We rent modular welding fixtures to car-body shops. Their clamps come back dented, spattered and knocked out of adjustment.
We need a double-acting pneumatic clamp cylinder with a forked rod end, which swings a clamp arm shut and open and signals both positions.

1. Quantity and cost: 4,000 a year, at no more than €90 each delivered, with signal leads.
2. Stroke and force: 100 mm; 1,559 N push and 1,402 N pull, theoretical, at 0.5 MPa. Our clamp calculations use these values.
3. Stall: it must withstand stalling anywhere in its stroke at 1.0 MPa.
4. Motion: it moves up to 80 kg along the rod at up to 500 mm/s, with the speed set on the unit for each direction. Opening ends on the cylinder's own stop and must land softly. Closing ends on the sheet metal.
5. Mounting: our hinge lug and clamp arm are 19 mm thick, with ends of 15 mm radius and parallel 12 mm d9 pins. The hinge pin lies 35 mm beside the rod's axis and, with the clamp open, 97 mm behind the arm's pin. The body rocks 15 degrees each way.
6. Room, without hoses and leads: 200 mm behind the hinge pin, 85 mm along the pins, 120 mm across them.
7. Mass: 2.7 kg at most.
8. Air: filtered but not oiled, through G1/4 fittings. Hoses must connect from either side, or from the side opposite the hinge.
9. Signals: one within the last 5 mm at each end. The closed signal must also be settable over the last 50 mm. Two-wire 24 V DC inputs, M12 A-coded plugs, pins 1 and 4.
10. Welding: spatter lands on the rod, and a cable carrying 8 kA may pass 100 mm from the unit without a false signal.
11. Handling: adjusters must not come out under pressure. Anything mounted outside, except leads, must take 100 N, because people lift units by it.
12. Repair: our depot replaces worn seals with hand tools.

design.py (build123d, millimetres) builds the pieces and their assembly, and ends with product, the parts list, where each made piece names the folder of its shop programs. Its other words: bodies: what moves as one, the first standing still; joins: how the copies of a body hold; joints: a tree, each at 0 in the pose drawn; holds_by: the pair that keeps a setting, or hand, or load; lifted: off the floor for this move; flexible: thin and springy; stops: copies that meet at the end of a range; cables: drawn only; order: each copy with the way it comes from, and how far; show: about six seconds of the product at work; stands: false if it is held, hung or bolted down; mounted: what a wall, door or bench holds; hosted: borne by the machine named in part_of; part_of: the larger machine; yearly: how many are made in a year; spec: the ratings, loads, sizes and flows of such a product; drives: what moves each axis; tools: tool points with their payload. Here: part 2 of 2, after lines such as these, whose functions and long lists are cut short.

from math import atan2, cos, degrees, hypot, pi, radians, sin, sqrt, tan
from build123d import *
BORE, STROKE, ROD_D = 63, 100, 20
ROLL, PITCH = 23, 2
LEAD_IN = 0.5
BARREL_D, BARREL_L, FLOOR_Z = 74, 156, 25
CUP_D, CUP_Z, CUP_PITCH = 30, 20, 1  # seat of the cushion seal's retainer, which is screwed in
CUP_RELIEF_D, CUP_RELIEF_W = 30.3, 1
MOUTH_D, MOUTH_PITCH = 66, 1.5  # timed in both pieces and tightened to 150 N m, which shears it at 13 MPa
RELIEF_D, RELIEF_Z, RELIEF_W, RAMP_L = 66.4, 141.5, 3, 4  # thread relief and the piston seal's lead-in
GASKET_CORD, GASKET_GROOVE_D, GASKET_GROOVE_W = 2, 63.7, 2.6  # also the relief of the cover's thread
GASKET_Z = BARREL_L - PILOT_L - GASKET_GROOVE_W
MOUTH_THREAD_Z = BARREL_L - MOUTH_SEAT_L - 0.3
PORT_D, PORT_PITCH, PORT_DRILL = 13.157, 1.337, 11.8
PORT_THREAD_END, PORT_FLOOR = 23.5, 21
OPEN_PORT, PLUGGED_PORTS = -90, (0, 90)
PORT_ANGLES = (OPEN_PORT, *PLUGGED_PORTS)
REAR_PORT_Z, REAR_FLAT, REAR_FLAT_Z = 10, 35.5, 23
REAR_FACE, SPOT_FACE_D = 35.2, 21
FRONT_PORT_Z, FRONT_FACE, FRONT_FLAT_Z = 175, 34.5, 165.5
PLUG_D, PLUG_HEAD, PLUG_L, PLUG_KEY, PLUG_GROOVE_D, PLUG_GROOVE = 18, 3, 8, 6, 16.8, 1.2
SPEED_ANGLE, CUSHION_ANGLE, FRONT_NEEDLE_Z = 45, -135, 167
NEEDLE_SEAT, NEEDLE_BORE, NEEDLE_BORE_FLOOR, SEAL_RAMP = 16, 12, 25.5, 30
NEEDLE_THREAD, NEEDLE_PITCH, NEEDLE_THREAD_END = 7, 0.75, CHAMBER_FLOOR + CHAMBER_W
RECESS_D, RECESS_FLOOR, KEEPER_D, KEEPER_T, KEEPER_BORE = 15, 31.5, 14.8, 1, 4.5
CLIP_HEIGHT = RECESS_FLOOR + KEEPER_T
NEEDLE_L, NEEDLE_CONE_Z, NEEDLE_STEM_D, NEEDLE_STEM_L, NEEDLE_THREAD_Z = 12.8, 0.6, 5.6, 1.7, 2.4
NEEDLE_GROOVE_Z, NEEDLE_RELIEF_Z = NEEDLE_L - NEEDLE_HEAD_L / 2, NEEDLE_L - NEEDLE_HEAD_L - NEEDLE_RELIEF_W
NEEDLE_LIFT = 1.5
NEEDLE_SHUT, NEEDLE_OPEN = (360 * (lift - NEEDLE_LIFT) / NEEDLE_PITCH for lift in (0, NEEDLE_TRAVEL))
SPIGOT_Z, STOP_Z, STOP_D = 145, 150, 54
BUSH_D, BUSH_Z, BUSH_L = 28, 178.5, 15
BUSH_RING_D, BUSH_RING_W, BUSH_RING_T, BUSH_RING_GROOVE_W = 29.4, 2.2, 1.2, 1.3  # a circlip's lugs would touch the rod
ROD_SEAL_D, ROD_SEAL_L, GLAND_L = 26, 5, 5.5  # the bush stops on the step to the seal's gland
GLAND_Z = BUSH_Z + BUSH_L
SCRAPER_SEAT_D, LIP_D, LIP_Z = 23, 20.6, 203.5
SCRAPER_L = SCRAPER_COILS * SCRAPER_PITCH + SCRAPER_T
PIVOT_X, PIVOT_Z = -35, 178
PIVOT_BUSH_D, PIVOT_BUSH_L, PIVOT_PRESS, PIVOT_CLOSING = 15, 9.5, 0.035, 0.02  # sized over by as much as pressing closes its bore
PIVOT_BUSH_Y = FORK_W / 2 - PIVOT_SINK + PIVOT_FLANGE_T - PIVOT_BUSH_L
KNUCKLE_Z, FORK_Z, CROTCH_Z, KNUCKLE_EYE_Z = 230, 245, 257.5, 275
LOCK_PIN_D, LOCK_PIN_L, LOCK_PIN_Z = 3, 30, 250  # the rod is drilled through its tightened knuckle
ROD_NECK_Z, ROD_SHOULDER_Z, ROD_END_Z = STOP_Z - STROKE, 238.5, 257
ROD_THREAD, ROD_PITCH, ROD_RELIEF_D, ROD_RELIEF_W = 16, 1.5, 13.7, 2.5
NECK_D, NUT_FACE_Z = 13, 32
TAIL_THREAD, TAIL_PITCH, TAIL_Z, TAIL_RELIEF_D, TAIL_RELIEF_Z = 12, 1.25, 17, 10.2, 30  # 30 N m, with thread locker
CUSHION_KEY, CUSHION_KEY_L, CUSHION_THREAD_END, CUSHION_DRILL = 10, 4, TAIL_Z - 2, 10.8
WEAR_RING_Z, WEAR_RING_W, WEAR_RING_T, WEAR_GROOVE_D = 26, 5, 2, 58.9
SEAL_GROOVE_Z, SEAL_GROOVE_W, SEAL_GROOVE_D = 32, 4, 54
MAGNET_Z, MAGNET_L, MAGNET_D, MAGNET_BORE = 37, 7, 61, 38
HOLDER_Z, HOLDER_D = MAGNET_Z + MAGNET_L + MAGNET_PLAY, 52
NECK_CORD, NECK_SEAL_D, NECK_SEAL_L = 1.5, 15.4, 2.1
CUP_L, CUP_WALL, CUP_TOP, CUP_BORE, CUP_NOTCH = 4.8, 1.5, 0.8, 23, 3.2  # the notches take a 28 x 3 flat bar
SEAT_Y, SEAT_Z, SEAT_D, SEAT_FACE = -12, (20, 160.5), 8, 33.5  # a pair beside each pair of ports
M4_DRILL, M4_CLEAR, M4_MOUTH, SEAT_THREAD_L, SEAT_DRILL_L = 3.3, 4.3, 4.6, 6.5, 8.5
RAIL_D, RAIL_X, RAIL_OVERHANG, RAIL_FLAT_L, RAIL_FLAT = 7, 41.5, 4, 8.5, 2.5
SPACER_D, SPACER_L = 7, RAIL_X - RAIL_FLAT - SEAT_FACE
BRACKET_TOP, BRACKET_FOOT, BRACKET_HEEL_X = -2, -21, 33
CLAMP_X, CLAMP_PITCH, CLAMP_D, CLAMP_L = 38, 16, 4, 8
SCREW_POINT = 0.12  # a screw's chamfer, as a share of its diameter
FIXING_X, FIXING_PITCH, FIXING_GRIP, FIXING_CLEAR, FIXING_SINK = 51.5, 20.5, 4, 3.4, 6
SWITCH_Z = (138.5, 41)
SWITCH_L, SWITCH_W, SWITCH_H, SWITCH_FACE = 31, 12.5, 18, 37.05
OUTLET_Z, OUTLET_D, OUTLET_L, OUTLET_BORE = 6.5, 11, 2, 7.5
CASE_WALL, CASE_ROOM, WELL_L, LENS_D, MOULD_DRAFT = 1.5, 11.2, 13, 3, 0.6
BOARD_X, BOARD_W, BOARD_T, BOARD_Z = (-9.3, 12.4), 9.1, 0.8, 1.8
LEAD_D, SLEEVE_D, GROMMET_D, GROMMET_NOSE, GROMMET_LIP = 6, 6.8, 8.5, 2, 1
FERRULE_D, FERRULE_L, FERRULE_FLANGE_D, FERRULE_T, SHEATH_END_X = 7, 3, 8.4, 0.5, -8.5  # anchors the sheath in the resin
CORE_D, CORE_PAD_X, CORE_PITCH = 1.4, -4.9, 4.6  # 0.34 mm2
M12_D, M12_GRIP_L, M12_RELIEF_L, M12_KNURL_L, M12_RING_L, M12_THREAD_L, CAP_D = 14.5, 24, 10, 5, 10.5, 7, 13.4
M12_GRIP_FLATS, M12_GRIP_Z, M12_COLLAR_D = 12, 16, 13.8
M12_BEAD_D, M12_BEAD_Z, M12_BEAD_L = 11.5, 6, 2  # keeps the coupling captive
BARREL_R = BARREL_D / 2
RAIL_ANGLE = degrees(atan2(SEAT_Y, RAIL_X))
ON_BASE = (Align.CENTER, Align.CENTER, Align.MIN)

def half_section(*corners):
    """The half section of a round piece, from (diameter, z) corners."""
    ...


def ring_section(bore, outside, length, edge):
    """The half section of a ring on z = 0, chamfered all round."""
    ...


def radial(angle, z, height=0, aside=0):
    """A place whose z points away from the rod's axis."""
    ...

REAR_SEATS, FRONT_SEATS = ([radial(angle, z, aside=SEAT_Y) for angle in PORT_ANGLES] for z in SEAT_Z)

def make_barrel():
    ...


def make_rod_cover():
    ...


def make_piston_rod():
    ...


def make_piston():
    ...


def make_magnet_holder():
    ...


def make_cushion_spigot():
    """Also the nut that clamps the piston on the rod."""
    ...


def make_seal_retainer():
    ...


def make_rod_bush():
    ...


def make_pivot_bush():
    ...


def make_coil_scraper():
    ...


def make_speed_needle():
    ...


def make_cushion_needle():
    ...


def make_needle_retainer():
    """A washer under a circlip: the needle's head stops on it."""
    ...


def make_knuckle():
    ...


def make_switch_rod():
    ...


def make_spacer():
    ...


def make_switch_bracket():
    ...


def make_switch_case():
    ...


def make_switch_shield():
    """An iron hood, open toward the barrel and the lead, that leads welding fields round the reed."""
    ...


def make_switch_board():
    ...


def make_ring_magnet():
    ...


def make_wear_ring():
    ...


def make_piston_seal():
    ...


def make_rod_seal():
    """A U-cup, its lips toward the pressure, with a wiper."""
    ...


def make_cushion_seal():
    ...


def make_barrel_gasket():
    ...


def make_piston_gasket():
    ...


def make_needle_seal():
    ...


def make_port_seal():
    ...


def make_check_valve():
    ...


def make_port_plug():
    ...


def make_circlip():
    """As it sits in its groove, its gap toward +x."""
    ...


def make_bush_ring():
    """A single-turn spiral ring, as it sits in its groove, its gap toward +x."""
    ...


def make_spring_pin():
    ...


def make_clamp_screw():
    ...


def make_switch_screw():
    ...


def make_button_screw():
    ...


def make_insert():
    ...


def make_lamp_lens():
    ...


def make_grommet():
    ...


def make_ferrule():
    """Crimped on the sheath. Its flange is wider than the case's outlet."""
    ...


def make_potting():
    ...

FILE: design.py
def make_plug_body():
    with BuildPart() as body:
        revolve(half_section(
            (LEAD_D, 0), (8, 0), (10, M12_RELIEF_L), (12, M12_RELIEF_L + 3), (M12_D - 0.5, M12_GRIP_L), (10, M12_GRIP_L),
            (10, M12_GRIP_L + M12_RING_L), (0, M12_GRIP_L + M12_RING_L), (0, 2), (LEAD_D, 2)), Axis.Z)
        with BuildSketch(Plane.YZ):
            with Locations((0, M12_RELIEF_L / 2)), GridLocations(LEAD_D + 4, 2.2, 2, 4):  # slots of the bend relief
                Rectangle(6, 1)
            with Locations((0, M12_GRIP_Z)), GridLocations(M12_GRIP_FLATS + 2, 0, 2, 1):  # flats for the fingers
                Rectangle(2, M12_GRIP_L - M12_GRIP_Z, align=(Align.CENTER, Align.MIN))
            with Locations((0, (M12_GRIP_Z + M12_GRIP_L) / 2)), GridLocations(M12_GRIP_FLATS, 1.6, 2, 4):  # and their ribs
                Rectangle(0.8, 0.8)
        extrude(amount=M12_D, both=True, mode=Mode.SUBTRACT)
        Cylinder(LEAD_D / 2 + 0.5, M12_RELIEF_L, align=ON_BASE)
        Cylinder(LEAD_D / 2, 2, align=ON_BASE, mode=Mode.SUBTRACT)
        with Locations((0, 0, M12_GRIP_L + M12_BEAD_Z)):
            Cylinder(M12_BEAD_D / 2, M12_BEAD_L, align=ON_BASE)
        with Locations((0, 0, M12_GRIP_L + M12_RING_L)):
            with PolarLocations(2.5, 4, 45):
                Cylinder(0.5, M12_THREAD_L - 1, align=ON_BASE)
            with Locations((4.2, 0)):  # the key
                Box(1.2, 1.4, M12_THREAD_L, align=ON_BASE)
    return body.part


def make_plug_coupling():
    with BuildPart() as nut:
        revolve(ring_section(10.1, M12_D, M12_KNURL_L, 0.3), Axis.Z)
        with PolarLocations(M12_D / 2, 48):  # knurl
            Box(0.4, 0.4, M12_KNURL_L, rotation=(0, 0, 45), align=ON_BASE, mode=Mode.SUBTRACT)
        Cylinder(M12_COLLAR_D / 2, M12_RING_L, align=ON_BASE)
        chamfer(nut.edges().sort_by(Axis.Z)[-1], 0.3)
        with Locations((0, 0, M12_RING_L)):
            Cylinder(6, M12_THREAD_L, align=ON_BASE)
        Hole(10.1 / 2)
        with Locations((0, 0, M12_BEAD_Z)):
            Cylinder(M12_BEAD_D / 2 + 0.1, M12_BEAD_L + 0.1, align=ON_BASE, mode=Mode.SUBTRACT)
    return nut.part


def make_dust_cap():
    with BuildPart() as cap:
        Cylinder(CAP_D / 2, M12_THREAD_L + 2, align=ON_BASE)
        fillet(cap.edges().sort_by(Axis.Z)[-1], 3.5)
        Cylinder(5.85, M12_THREAD_L, align=ON_BASE, mode=Mode.SUBTRACT)  # it stretches over the thread's crests
    return cap.part


# Places
CYLINDER = Pos(0, 0, BARREL_R) * Rot(PITCH, 0, 0) * Rot(0, ROLL, 0) * Location(Plane((0, 0, 0), (-1, 0, 0), (0, 1, 0)))
NEEDLES = [CYLINDER * radial(angle, z) for angle, z in (
    (SPEED_ANGLE, REAR_PORT_Z), (SPEED_ANGLE, FRONT_NEEDLE_Z), (CUSHION_ANGLE, REAR_PORT_Z))]
ENDS = ((REAR_PORT_Z, REAR_FACE), (FRONT_PORT_Z, FRONT_FACE))
PLUGS = [CYLINDER * radial(angle, z, face) for z, face in ENDS for angle in PLUGGED_PORTS]
CHECKS = [CYLINDER * radial(OPEN_PORT, z, PORT_FLOOR) for z, face in ENDS]
SEATS = [CYLINDER * radial(0, z, aside=SEAT_Y) for z in SEAT_Z]
TURNED_OVER = Rot(0, 0, 2 * RAIL_ANGLE) * Rot(180, 0, 0)  # the rear bracket hangs the other way on the switch rod
CARRIERS = [CYLINDER * Pos(0, 0, SWITCH_Z[0]), CYLINDER * Pos(0, 0, SWITCH_Z[1]) * TURNED_OVER]
SWITCHES = [carrier * Location(Plane((SWITCH_FACE, BRACKET_TOP + SWITCH_W / 2, 0), (0, 0, 1), (1, 0, 0))) for carrier in CARRIERS]
BOARDS = [switch * Pos(0, 0, BOARD_Z) for switch in SWITCHES]
OUTLET = radial(180, OUTLET_Z, SWITCH_L / 2 + OUTLET_L)
OUTLETS = [switch * OUTLET for switch in SWITCHES]
BEHIND_GROMMET = Pos(0, 0, -OUTLET_L - CASE_WALL - GROMMET_LIP)
M12_PLUGS = [
    Pos(80, 138, M12_D / 2) * Rot(0, 0, -30) * Rot(0, 90, 0),
    Pos(-57, 215, M12_D / 2) * Rot(0, 0, -90) * Rot(0, 90, 0)]
CLAMP_ASIDE = RAIL_X - CLAMP_X - CLAMP_D * (0.5 - SCREW_POINT)
CLAMP_TIP_Y = SEAT_Y - sqrt((RAIL_D / 2) ** 2 - CLAMP_ASIDE ** 2)  # the rim of its point wedges the switch rod into the slot


def screw_places(x, y, pitch):
    """Two screws in each bracket, their heads toward its foot."""
    return [carrier * Pos(x, y, side * pitch / 2) * Rot(90, 0, 0) for carrier in CARRIERS for side in (1, -1)]


def at(z):
    return CYLINDER * Pos(0, 0, z)


def point(place, x=0, y=0, z=0):
    return list((place * Pos(x, y, z)).position)


def way(place, x=0, y=0, z=0):
    return list((place * Pos(x, y, z)).position - place.position)


if __name__ == "__main__":
    assembly = Compound(children=[
        CYLINDER * make_barrel(),  # Barrel-1
        CYLINDER * make_rod_cover(),  # Rod cover-1
        at(GASKET_Z + GASKET_GROOVE_W / 2) * make_barrel_gasket(),  # Barrel gasket-1
        at(BUSH_Z) * make_rod_bush(),  # Rod bush-1
        at(BUSH_Z - BUSH_RING_T) * make_bush_ring(),  # Bush ring-1
        at(GLAND_Z + GLAND_L - ROD_SEAL_L) * make_rod_seal(),  # Rod seal-1
        at(LIP_Z - SCRAPER_L) * make_coil_scraper(),  # Coil scraper-1
        *[CYLINDER * Pos(PIVOT_X, 0, 0) * radial(angle, PIVOT_Z, PIVOT_BUSH_Y) * make_pivot_bush() for angle in (90, -90)],  # Pivot bush
        at(CUP_Z) * make_cushion_seal(),  # Cushion seal-1
        at(CUP_Z) * make_seal_retainer(),  # Seal retainer-1
        CYLINDER * make_piston_rod(),  # Piston rod-1
        CYLINDER * make_piston(),  # Piston-1
        at(HOLDER_Z) * make_magnet_holder(),  # Magnet holder-1
        at(MAGNET_Z) * make_ring_magnet(),  # Ring magnet-1
        at(HOLDER_Z - NECK_SEAL_L / 2) * make_piston_gasket(),  # Piston gasket-1
        CYLINDER * make_cushion_spigot(),  # Cushion spigot-1
        at(SEAL_GROOVE_Z + SEAL_GROOVE_W / 2) * make_piston_seal(),  # Piston seal-1
        at(WEAR_RING_Z + 0.05) * make_wear_ring(),  # Wear ring-1
        at(KNUCKLE_EYE_Z) * make_knuckle(),  # Knuckle-1
        CYLINDER * radial(0, LOCK_PIN_Z, -LOCK_PIN_L / 2) * make_spring_pin(),  # Spring pin-1
        *[place * Pos(0, 0, NEEDLE_SEAT + NEEDLE_LIFT) * make_speed_needle() for place in NEEDLES[:2]],  # Speed needle
        NEEDLES[2] * Pos(0, 0, NEEDLE_SEAT + NEEDLE_LIFT) * make_cushion_needle(),  # Cushion needle-1
        *[place * Pos(0, 0, NEEDLE_SEAT + NEEDLE_LIFT + NEEDLE_GROOVE_Z) * make_needle_seal() for place in NEEDLES],  # Needle seal
        *[place * Pos(0, 0, RECESS_FLOOR) * make_needle_retainer() for place in NEEDLES],  # Needle retainer
        *[place * Pos(0, 0, CLIP_HEIGHT) * make_circlip() for place in NEEDLES],  # Circlip
        *[place * make_check_valve() for place in CHECKS],  # Check valve
        *[place * make_port_plug() for place in PLUGS],  # Port plug
        *[place * Pos(0, 0, PLUG_GROOVE / 2) * make_port_seal() for place in PLUGS],  # Port seal
        *[place * Pos(0, 0, SEAT_FACE) * make_spacer() for place in SEATS],  # Spacer
        CYLINDER * Pos(RAIL_X, SEAT_Y, SEAT_Z[0] - RAIL_OVERHANG) * make_switch_rod(),  # Switch rod-1
        *[place * Pos(0, 0, RAIL_X + RAIL_FLAT) * make_button_screw() for place in SEATS],  # Button screw
        *[place * Pos(RAIL_X, SEAT_Y, 0) * make_switch_bracket() for place in CARRIERS],  # Switch bracket
        *[place * make_clamp_screw() for place in screw_places(CLAMP_X, CLAMP_TIP_Y - CLAMP_L, CLAMP_PITCH)],  # Clamp screw
        *[place * make_switch_screw() for place in screw_places(FIXING_X, BRACKET_TOP - FIXING_GRIP, FIXING_PITCH)],  # Switch screw
        *[place * make_insert() for place in screw_places(FIXING_X, BRACKET_TOP, FIXING_PITCH)],  # Insert
        *[place * make_switch_case() for place in SWITCHES],  # Switch case
        *[place * Pos(0, 0, CASE_ROOM) * make_switch_shield() for place in SWITCHES],  # Switch shield
        *[place * make_switch_board() for place in BOARDS],  # Switch board
        *[place * make_potting() for place in SWITCHES],  # Potting
        *[place * Pos(0, 0, SWITCH_H) * make_lamp_lens() for place in SWITCHES],  # Lamp lens
        *[place * make_grommet() for place in OUTLETS],  # Grommet
        *[place * BEHIND_GROMMET * make_ferrule() for place in OUTLETS],  # Ferrule
        *[place * make_plug_body() for place in M12_PLUGS],  # Plug body
        *[place * Pos(0, 0, M12_GRIP_L) * make_plug_coupling() for place in M12_PLUGS],  # Plug coupling
        *[place * Pos(0, 0, M12_GRIP_L + M12_RING_L) * make_dust_cap() for place in M12_PLUGS],  # Dust cap
    ])


def thread(male, d, pitch, place, start, end):
    return {"male": male, "d": d, "pitch": pitch, "from": point(place, z=start), "to": point(place, z=end)}


def end_threads(port_z, face, seats, needles):
    """The tapped holes at one end of the housing."""
    return [
        *[thread(False, PORT_D, PORT_PITCH, radial(angle, port_z), face, PORT_THREAD_END) for angle in PORT_ANGLES],
        *[thread(False, 4, 0.7, seat, SEAT_FACE, SEAT_FACE - SEAT_THREAD_L) for seat in seats],
        *[thread(False, NEEDLE_THREAD, NEEDLE_PITCH, radial(angle, z), NEEDLE_BORE_FLOOR, NEEDLE_THREAD_END) for angle, z in needles]]


def copies(names, *numbers):
    return [f"{name}-{n}" for name in names for n in numbers]


def switch_copies(n):
    return [*copies(["Switch bracket", "Switch case", "Switch shield", "Switch board", "Potting", "Lamp lens", "Grommet", "Ferrule"], n),
            *copies(["Clamp screw", "Switch screw", "Insert"], 2 * n - 1, 2 * n)]


def put(copy, source, travel):
    return {"put": [copy], "from": source, "travel": travel}


def needle_steps(n, copy):
    out = way(NEEDLES[n - 1], z=1)
    return [
        {"group": f"needle {n}", "steps": [{"put": [copy]}, put(f"Needle seal-{n}", way(NEEDLES[n - 1], z=-1), 12)]},
        put(f"@needle {n}", out, 30), put(f"Needle retainer-{n}", out, 15), put(f"Circlip-{n}", out, 15)]


def switch_steps(n):
    inward, foot = way(SWITCHES[n - 1], z=-1), way(SWITCHES[n - 1], y=1)
    pair = (2 * n - 1, 2 * n)
    return {"group": f"switch {n}", "steps": [
        {"put": [f"Switch case-{n}"]},
        {"put": [f"Insert-{k}" for k in pair], "from": foot, "travel": 12},
        put(f"Lamp lens-{n}", way(SWITCHES[n - 1], z=1), 12),
        put(f"Grommet-{n}", way(OUTLETS[n - 1], z=1), 10),
        put(f"Ferrule-{n}", inward, 20),  # crimped on the threaded lead outside the case, and drawn back
        put(f"Switch shield-{n}", inward, 20),
        put(f"Switch board-{n}", inward, 20),  # the cores are soldered from the open side once it lies on its seats
        {"put": [f"Potting-{n}"], "in_place": "poured"},
        put(f"Switch bracket-{n}", foot, 10),
        {"put": [f"Switch screw-{k}" for k in pair], "from": foot, "travel": 35}]}


def needle_joint(n, name, housing):
    return {"name": name, "type": "screw", "on": "body", "moves": name, "at": point(NEEDLES[n - 1], z=NEEDLE_BORE_FLOOR - NEEDLE_THREAD / 2),
            "axis": way(NEEDLES[n - 1], z=1), "pitch": NEEDLE_PITCH,
            "range": [NEEDLE_SHUT, NEEDLE_OPEN], "holds_by": [f"Needle seal-{n}", housing]}


def switch_joint(n, travel):
    name = SWITCH_NAMES[n - 1]
    return {"name": name, "type": "slide", "on": "body", "moves": name, "at": point(CARRIERS[n - 1], RAIL_X, SEAT_Y), "axis": FORWARD,
            "range": travel, "holds_by": [f"Clamp screw-{2 * n}", "Switch rod-1"]}


def lead(n, hanging, lying):
    """A switch's lead from the resin in its case to its plug, through (point, direction) pairs."""
    name, outlet, plug = SWITCH_NAMES[n - 1], OUTLETS[n - 1], M12_PLUGS[n - 1]
    return {"d": LEAD_D, "finish": "#eee2c4 plastic", "through": [
        [name, point(SWITCHES[n - 1], SHEATH_END_X, 0, OUTLET_Z), way(outlet, z=1)], [name, point(outlet, z=GROMMET_NOSE), way(outlet, z=1)],
        *[["body", *station] for station in hanging], *[["plugs", *station] for station in lying],
        ["plugs", point(plug), way(plug, z=1)], ["plugs", point(plug, z=2), way(plug, z=1)]]}


def core(n, side, colour):
    """One of a lead's two cores, from the end of the sheath to its pad."""
    name, switch, board = SWITCH_NAMES[n - 1], SWITCHES[n - 1], BOARDS[n - 1]
    return {"d": CORE_D, "finish": f"{colour} plastic", "through": [
        [name, point(switch, SHEATH_END_X, side * CORE_D, OUTLET_Z), way(switch, x=1)],
        [name, point(board, CORE_PAD_X, side * CORE_PITCH / 2, BOARD_T), way(board, z=-1)]]}


FORWARD, REARWARD = way(CYLINDER, z=1), way(CYLINDER, z=-1)
PISTON_AREA = pi * BORE ** 2 / 4
RATED_MPA, HIGHEST_MPA = 0.5, 1.0
NEEDLE_THREADS = [thread(True, NEEDLE_THREAD, NEEDLE_PITCH, Pos(), NEEDLE_THREAD_Z, NEEDLE_RELIEF_Z)]
NEEDLE_VALVES = [
    (1, "retract speed", "Speed needle-1", "Barrel-1"), (2, "extend speed", "Speed needle-2", "Rod cover-1"),
    (3, "cushion", "Cushion needle-1", "Barrel-1")]
SWITCH_NAMES = ("front switch", "rear switch")
SWITCH_GAP, SWITCH_AHEAD = SWITCH_Z[0] - SWITCH_Z[1] - SWITCH_L, BARREL_L - SWITCH_Z[0] - SWITCH_L / 2
SWITCH_BEHIND = SEAT_Z[0] + SPACER_D / 2 + SWITCH_L / 2 - SWITCH_Z[1]
ROCK = 15  # degrees each way; the fixture's linkage sets it
SLEEVE = [([-43, 100, 60.5], [-0.25, -1, -0.05]), ([-49.5, 75, 59], [-0.25, -1, -0.07])]
M12_PLUG = "M12 cable plug, A-coded, 4 pins, moulded on, 250 V 4 A"

product = {
    "name": "Pneumatic clamp cylinder 63 x 100 with double knuckle and reed switches",
    "yearly": 4000,
    "pieces": {
        "Barrel": {"folder": "barrel", "material": "aluminium 6061-T6", "finish": "#bdb4a6 anodised aluminium", "threads": [
            thread(False, MOUTH_D, MOUTH_PITCH, Pos(), MOUTH_THREAD_Z, RELIEF_Z + RELIEF_W),
            thread(False, CUP_D, CUP_PITCH, Pos(), FLOOR_Z - LEAD_IN, CUP_Z + CUP_RELIEF_W),
            *end_threads(REAR_PORT_Z, REAR_FACE, REAR_SEATS, [(SPEED_ANGLE, REAR_PORT_Z), (CUSHION_ANGLE, REAR_PORT_Z)])]},
        "Rod cover": {"folder": "rod_cover", "material": "aluminium A356", "finish": "#9a9794 cast aluminium", "threads": [
            thread(True, MOUTH_D, MOUTH_PITCH, Pos(), SPIGOT_Z, GASKET_Z),
            *end_threads(FRONT_PORT_Z, FRONT_FACE, FRONT_SEATS, [(SPEED_ANGLE, FRONT_NEEDLE_Z)])]},
        "Piston rod": {"folder": "piston_rod", "material": "steel C45", "finish": "chrome", "threads": [
            thread(True, ROD_THREAD, ROD_PITCH, Pos(), ROD_END_Z, ROD_SHOULDER_Z + ROD_RELIEF_W),
            thread(True, TAIL_THREAD, TAIL_PITCH, Pos(), TAIL_Z, TAIL_RELIEF_Z)]},
        "Piston": {"folder": "piston", "material": "aluminium 6061-T6", "finish": "aluminium"},
        "Magnet holder": {"folder": "magnet_holder", "material": "aluminium 6061-T6", "finish": "aluminium"},
        "Cushion spigot": {"folder": "cushion_spigot", "material": "free-cutting steel 11SMnPb30", "finish": "nickel steel", "threads": [
            thread(False, TAIL_THREAD, TAIL_PITCH, Pos(), NUT_FACE_Z, CUSHION_THREAD_END)]},
        "Seal retainer": {"folder": "seal_retainer", "material": "aluminium 6061-T6", "finish": "aluminium", "threads": [
            thread(True, CUP_D, CUP_PITCH, Pos(), LEAD_IN, CUP_L - LEAD_IN)]},
        "Rod bush": {"folder": "rod_bush", "material": "sintered bronze", "finish": "bronze"},
        "Pivot bush": {"folder": "pivot_bush", "material": "sintered steel", "finish": "blackened steel"},
        "Coil scraper": {"folder": "coil_scraper", "material": "phosphor bronze", "finish": "bronze", "flexible": True},
        "Speed needle": {"folder": "speed_needle", "material": "cold-heading steel C10C", "finish": "nickel steel", "threads": NEEDLE_THREADS},
        "Cushion needle": {"folder": "cushion_needle", "material": "cold-heading steel C10C", "finish": "nickel steel", "threads": NEEDLE_THREADS},
        "Needle retainer": {"folder": "needle_retainer", "material": "brass C260", "finish": "brass"},
        "Knuckle": {"folder": "knuckle", "material": "steel C45", "finish": "blackened steel", "threads": [
            thread(False, ROD_THREAD, ROD_PITCH, Pos(0, 0, -KNUCKLE_EYE_Z), ROD_SHOULDER_Z, CROTCH_Z)]},
        "Switch rod": {"folder": "switch_rod", "material": "free-cutting steel 11SMnPb30", "finish": "zinc steel"},
        "Spacer": {"folder": "spacer", "material": "aluminium 6061-T6", "finish": "aluminium"},
        "Switch bracket": {"folder": "switch_bracket", "material": "aluminium 6063-T6", "finish": "anodised aluminium"},
        "Switch case": {"folder": "switch_case", "material": "PBT-GF30 V0", "finish": "black plastic"},
        "Switch shield": {"folder": "switch_shield", "material": "steel DC01", "finish": "zinc steel"},
        "Switch board": {"folder": "switch_board", "material": "FR4", "finish": "green plastic"},
        "Ring magnet": {"bought": "NdFeB ring magnet 61 x 38 x 7, axial", "finish": "nickel steel", "grams": 93},
        "Wear ring": {"bought": "split piston wear ring 63 x 59 x 5, acetal", "material": "acetal (POM)", "finish": "white plastic", "flexible": True},
        "Piston seal": {"bought": "double-acting piston seal 63 x 54 x 3, NBR", "material": "rubber NBR", "finish": "black rubber"},
        "Rod seal": {"bought": "rod lip seal with wiper 20 x 26 x 5, NBR", "material": "rubber NBR", "finish": "black rubber"},
        "Cushion seal": {"bought": "floating cushion lip seal 20 x 26, urethane", "material": "TPU", "finish": "#d8b860 plastic"},
        "Barrel gasket": {"bought": "ORING 63x2", "material": "rubber NBR"},
        "Piston gasket": {"bought": "ORING 13x1.5", "material": "rubber NBR"},
        "Needle seal": {"bought": "ORING 10x1", "material": "rubber NBR"},
        "Port seal": {"bought": "ORING 13.2x1.5", "material": "rubber NBR"},
        "Circlip": {"bought": "bore circlip DIN 472 15 x 1", "material": "spring steel", "finish": "#c4b070 zinc steel", "flexible": True},
        "Bush ring": {"bought": "single-turn spiral retaining ring for a 28 mm bore, 1.2 thick", "material": "spring steel", "finish": "blackened steel", "flexible": True},
        "Check valve": {"bought": "barbed press-in disc check valve 10 x 5, stainless, 15 bar, opens at 0.1 bar, 10 mm2 effective",
                        "finish": "stainless steel", "grams": 1.8},
        "Port plug": {"bought": "flanged socket blanking screw G1/4", "finish": "zinc steel", "grams": 13, "threads": [
            thread(True, PORT_D, PORT_PITCH, Pos(), 0, -PLUG_L)]},
        "Spring pin": {"bought": "slotted spring pin ISO 8752 3 x 30", "material": "spring steel", "finish": "blackened steel", "grams": 1},
        "Button screw": {"bought": "ISO7380 M4x16 with locking patch", "finish": "zinc steel"},
        "Clamp screw": {"bought": "ISO4762 M4x8 with locking patch", "finish": "blackened steel"},
        "Switch screw": {"bought": "ISO4762 M3x16 with locking patch"},
        "Insert": {"bought": "INSERT M3x6"},
        "Lamp lens": {"bought": "flanged light pipe 2.8 x 12.7", "material": "PC", "finish": "clear"},
        "Grommet": {"bought": "snap-in cable grommet 6 x 7.5", "material": "rubber NBR", "finish": "black rubber"},
        "Ferrule": {"bought": "flanged crimp sleeve 6 x 7 x 3", "material": "brass C260", "finish": "brass"},
        "Potting": {"bought": "clear epoxy potting resin", "material": "resin", "finish": "clear", "grams": 2},
        "Plug body": {"bought": M12_PLUG, "finish": "#cfc6bc plastic", "grams": 6},
        "Plug coupling": {"bought": M12_PLUG, "finish": "nickel steel", "grams": 8},
        "Dust cap": {"bought": "push-on dust cap for M12 plugs", "material": "LDPE", "finish": "clear", "flexible": True},
    },
    "bodies": {
        "plugs": copies(["Plug body", "Plug coupling", "Dust cap"], 1, 2),  # they stand still with the fixture
        "body": [*copies(["Barrel", "Rod cover", "Barrel gasket", "Rod bush", "Bush ring", "Rod seal", "Coil scraper", "Cushion seal",
                          "Seal retainer", "Switch rod"], 1),
                 *copies(["Pivot bush", "Check valve", "Spacer", "Button screw"], 1, 2), *copies(["Needle retainer", "Circlip"], 1, 2, 3),
                 *copies(["Port plug", "Port seal"], 1, 2, 3, 4)],
        **{name: switch_copies(n) for n, name in enumerate(SWITCH_NAMES, 1)},
        "piston rings": ["Piston seal-1", "Wear ring-1"],
        "rod": copies(["Piston rod", "Piston", "Magnet holder", "Ring magnet", "Piston gasket", "Cushion spigot", "Knuckle", "Spring pin"], 1),
        **{name: [copy, f"Needle seal-{n}"] for n, name, copy, housing in NEEDLE_VALVES},
    },
    "joins": [
        ["Bush ring-1", "Rod cover-1", "snap"], ["Pivot bush-1", "Rod cover-1", "press"], ["Pivot bush-2", "Rod cover-1", "press"],
        ["Check valve-1", "Barrel-1", "press"], ["Check valve-2", "Rod cover-1", "press"],
        ["Spring pin-1", "Knuckle-1", "press"], *[[f"Dust cap-{n}", f"Plug coupling-{n}", "press"] for n in (1, 2)],
        *[[f"Circlip-{n}", housing, "snap"] for n, name, copy, housing in NEEDLE_VALVES],
        *[[f"Insert-{k}", f"Switch case-{(k + 1) // 2}", "press"] for k in (1, 2, 3, 4)],  # knurled, and set in hot
        *[[f"{name}-{n}", f"Switch case-{n}", how] for name, how in (("Lamp lens", "glue"), ("Grommet", "press")) for n in (1, 2)],
        ["Ring magnet-1", "Piston-1", "glue"], ["Cushion spigot-1", "Piston rod-1", "glue"],  # epoxy; thread locker
        ["Seal retainer-1", "Barrel-1", "glue"],  # low-strength thread locker, which the depot can undo
        *[[f"Potting-{n}", f"{name}-{n}", "glue"] for name in ("Switch case", "Switch shield", "Switch board", "Ferrule") for n in (1, 2)],
    ],
    "joints": [
        # The body rocks on the fixture's pin. The clamp arm is the fixture's too, so the knuckle's axis is only its bore
        {"name": "pivot", "type": "hinge", "on": "plugs", "moves": "body", "at": point(CYLINDER, PIVOT_X, PIVOT_BUSH_Y + PIVOT_BUSH_L / 2, PIVOT_Z),
         "axis": way(CYLINDER, y=1), "range": [-ROCK, ROCK], "hosted": True, "lifted": True, "holds_by": "load"},
        {"name": "stroke", "type": "slide", "on": "body", "moves": "piston rings", "at": point(CYLINDER, z=SEAL_GROOVE_Z), "axis": FORWARD,
         "range": [0, STROKE]},
        {"name": "rod turn", "type": "hinge", "on": "piston rings", "moves": "rod", "at": point(CYLINDER, z=WEAR_RING_Z + WEAR_RING_W / 2),
         "axis": FORWARD},  # the piston turns in its rings until the knuckle is pinned
        switch_joint(1, [-SWITCH_GAP, SWITCH_AHEAD]), switch_joint(2, [SWITCH_BEHIND, SWITCH_GAP]),
        *[needle_joint(n, name, housing) for n, name, copy, housing in NEEDLE_VALVES],
    ],
    "stops": [
        {"joint": "stroke", "at": 0, "between": ["Piston-1", "Barrel-1"]},
        {"joint": "stroke", "at": STROKE, "between": ["Magnet holder-1", "Rod cover-1"]},
        *[{"joint": name, "at": NEEDLE_SHUT, "between": [copy, housing]} for n, name, copy, housing in NEEDLE_VALVES],
        *[{"joint": name, "at": NEEDLE_OPEN, "between": [copy, f"Needle retainer-{n}"]} for n, name, copy, housing in NEEDLE_VALVES],
        {"joint": "front switch", "at": SWITCH_AHEAD, "between": ["Switch bracket-1", "Rod cover-1"]},
        {"joint": "front switch", "at": -SWITCH_GAP, "between": ["Switch bracket-1", "Switch bracket-2"]},
        {"joint": "rear switch", "at": SWITCH_GAP, "between": ["Switch bracket-2", "Switch bracket-1"]},
        {"joint": "rear switch", "at": SWITCH_BEHIND, "between": ["Switch bracket-2", "Spacer-1"]},
    ],
    # Only the head end is cushioned, and the out-stroke ends on the work. Run against the cover, the rod's tail bears 0.5 J
    # within its preload: 4 kg at 500 mm/s, or the full 80 kg at 110 mm/s.
    "drives": [{"joint": "stroke", "by": ["Barrel-1", "Piston seal-1"], "rated": round(RATED_MPA * PISTON_AREA),
                "peak": round(HIGHEST_MPA * PISTON_AREA), "speed": 500}],
    "tools": [{"on": "Knuckle-1", "at": point(CYLINDER, z=KNUCKLE_EYE_Z), "payload_kg": 80}],  # half the push at 0.5 MPa; along the rod only
    # Air: 0.05 to 1.0 MPa from the fixture's five-port valve to the two open G1/4 ports; the fixture's dump valve is the stop.
    # Sensor rail: 24 V DC, 5 to 40 mA (or 100 V AC, 5 to 20 mA) from one controller input for each switch, on pins 1 and 4.
    # Lead 1 reaches the front reed switch (clamp closed), lead 2 the rear one (clamp open). No motor, brake, encoder or fan.
    # Each reed pulls in at 7 mT and drops out at 4; it sees 9 to 12 at its end of the stroke, and 2 or so over the rest.
    "cables": [
        lead(1, [*SLEEVE, ([-60, 36, 50], [-0.2, -1, -0.6]), ([-61, 19, 27], [0, 0, -1])],
             [([-47, 27, 4], [0.7, 0.7, -0.3]), ([-28, 90, 3], [0.1, 1, 0]), ([-20, 155, 3], [0.2, 1, 0]), ([10, 181, 3], [1, 0, 0]),
              ([54, 159, 4], [1, -0.75, 0.1])]),
        lead(2, [], [([-40, 120, 3], [0, 1, 0]), ([-32, 195, 3], [0.2, 1, 0]), ([-19, 270, 3], [0, 1, 0]), ([-39, 290, 3], [-1, 0, 0]),
                     ([-59, 270, 3], [0, -1, 0])]),
        {"d": SLEEVE_D, "finish": "#f2e6d0 plastic", "through": [["body", *station] for station in SLEEVE]},  # marker sleeve on lead 1
        *[core(n, side, colour) for n in (1, 2) for side, colour in ((1, "brown"), (-1, "blue"))],
    ],
    "order": [
        {"put": ["Barrel-1"]},
        put("Cushion seal-1", FORWARD, 145),
        put("Seal retainer-1", FORWARD, 145),
        {"group": "magnet", "steps": [{"put": ["Piston-1"]}, put("Ring magnet-1", FORWARD, 15), put("Piston gasket-1", FORWARD, 10)]},
        {"group": "piston", "steps": [
            {"put": ["Piston rod-1"]},
            *[put(copy, REARWARD, 45) for copy in ("Magnet holder-1", "@magnet", "Cushion spigot-1", "Piston seal-1", "Wear ring-1")]]},
        put("@piston", FORWARD, 155),  # bore, rod and seals first take 5 g of lithium soap grease, which isn't drawn
        {"group": "cover", "steps": [
            {"put": ["Rod cover-1"]},
            *[put(copy, REARWARD, 65) for copy in ("Coil scraper-1", "Rod seal-1", "Rod bush-1", "Bush ring-1", "Barrel gasket-1")],
            put("Pivot bush-1", way(CYLINDER, y=1), 30), put("Pivot bush-2", way(CYLINDER, y=-1), 30)]},
        put("@cover", FORWARD, 120),  # the timed threads bring any cover's ports within 3 degrees of any barrel's
        *[step for n, name, copy, housing in NEEDLE_VALVES for step in needle_steps(n, copy)],
        *[put(f"Check valve-{n}", way(place, z=1), 25) for n, place in enumerate(CHECKS, 1)],
        *[put(f"{name}-{n}", way(place, z=1), 15) for n, place in enumerate(PLUGS, 1) for name in ("Port seal", "Port plug")],
        put("Knuckle-1", FORWARD, 35),
        put("Spring pin-1", way(CYLINDER, x=1), 40),
        switch_steps(1),
        switch_steps(2),
        {"put": ["Spacer-1", "Spacer-2"], "from": way(CYLINDER, x=1), "travel": 15},
        put("Switch rod-1", way(CYLINDER, x=1), 15),
        {"put": ["Button screw-1", "Button screw-2"], "from": way(CYLINDER, x=1), "travel": 25},
        *[put(f"@switch {n}", way(place, x=1), 30) for n, place in enumerate(CARRIERS, 1)],
        *[{"put": [f"Clamp screw-{2 * n - 1}", f"Clamp screw-{2 * n}"], "from": way(CARRIERS[n - 1], y=-1), "travel": 15} for n in (1, 2)],
        # Each plug comes moulded on its lead, which is threaded through the grommet and soldered before potting
        *[{"put": [f"Plug body-{n}", f"Plug coupling-{n}"], "from": way(place, z=1), "travel": 10} for n, place in enumerate(M12_PLUGS, 1)],
        *[put(f"Dust cap-{n}", way(place, z=1), 12) for n, place in enumerate(M12_PLUGS, 1)],
    ],
    "show": [
        {"move": {"stroke": STROKE, "pivot": -ROCK / 3}, "seconds": 1.6}, {"move": {"stroke": STROKE}, "seconds": 0.6},
        {"move": {"stroke": 0, "pivot": 0}, "seconds": 1.4}, {"move": {"stroke": STROKE, "pivot": -ROCK / 3}, "seconds": 1.2},
        {"move": {"stroke": 0, "pivot": 0}, "seconds": 1.2},
    ],
    "stands": False,
    "mounted": ["Pivot bush-1", "Pivot bush-2"],  # on the fixture's pin; its sockets hold the plugs too
    "part_of": "welding fixture",
    "spec": {
        "grams": 2400,  # an estimate: about 2.2 kg with the knuckle, and 0.2 kg of switches and their mounting
        "volts": 24,
        "flows": [
            {"of": "air", "bar": 10 * HIGHEST_MPA, "in": point(CHECKS[0], z=10), "out": point(CYLINDER, z=FLOOR_Z + 10),
             "open": {"stroke": 50, "retract speed": NEEDLE_OPEN}, "shut": {"stroke": 50, "retract speed": NEEDLE_SHUT}},
            {"of": "air", "bar": 10 * HIGHEST_MPA, "in": point(CHECKS[1], z=10), "out": point(CYLINDER, ROD_D, 0, SPIGOT_Z - 10),
             "open": {"stroke": 50, "extend speed": NEEDLE_OPEN}, "shut": {"stroke": 50, "extend speed": NEEDLE_SHUT}}],
        "mates": [["Barrel-1", "G1/4"], ["Rod cover-1", "G1/4"]],
        # Theoretical pull and push at 0.5 MPa. The offset pivot loads the guides: about 1350 N of push is left at full stroke
        "work": [{"drive": "stroke", "by": "fluid", "out": "stroke", "travel": STROKE, "newtons": 1402, "rated": 1559}],
        "loads": [{"in": "Barrel-1", "bar": 10 * HIGHEST_MPA}, {"on": "Knuckle-1", "newtons": round(HIGHEST_MPA * PISTON_AREA), "way": REARWARD}],
    },
}
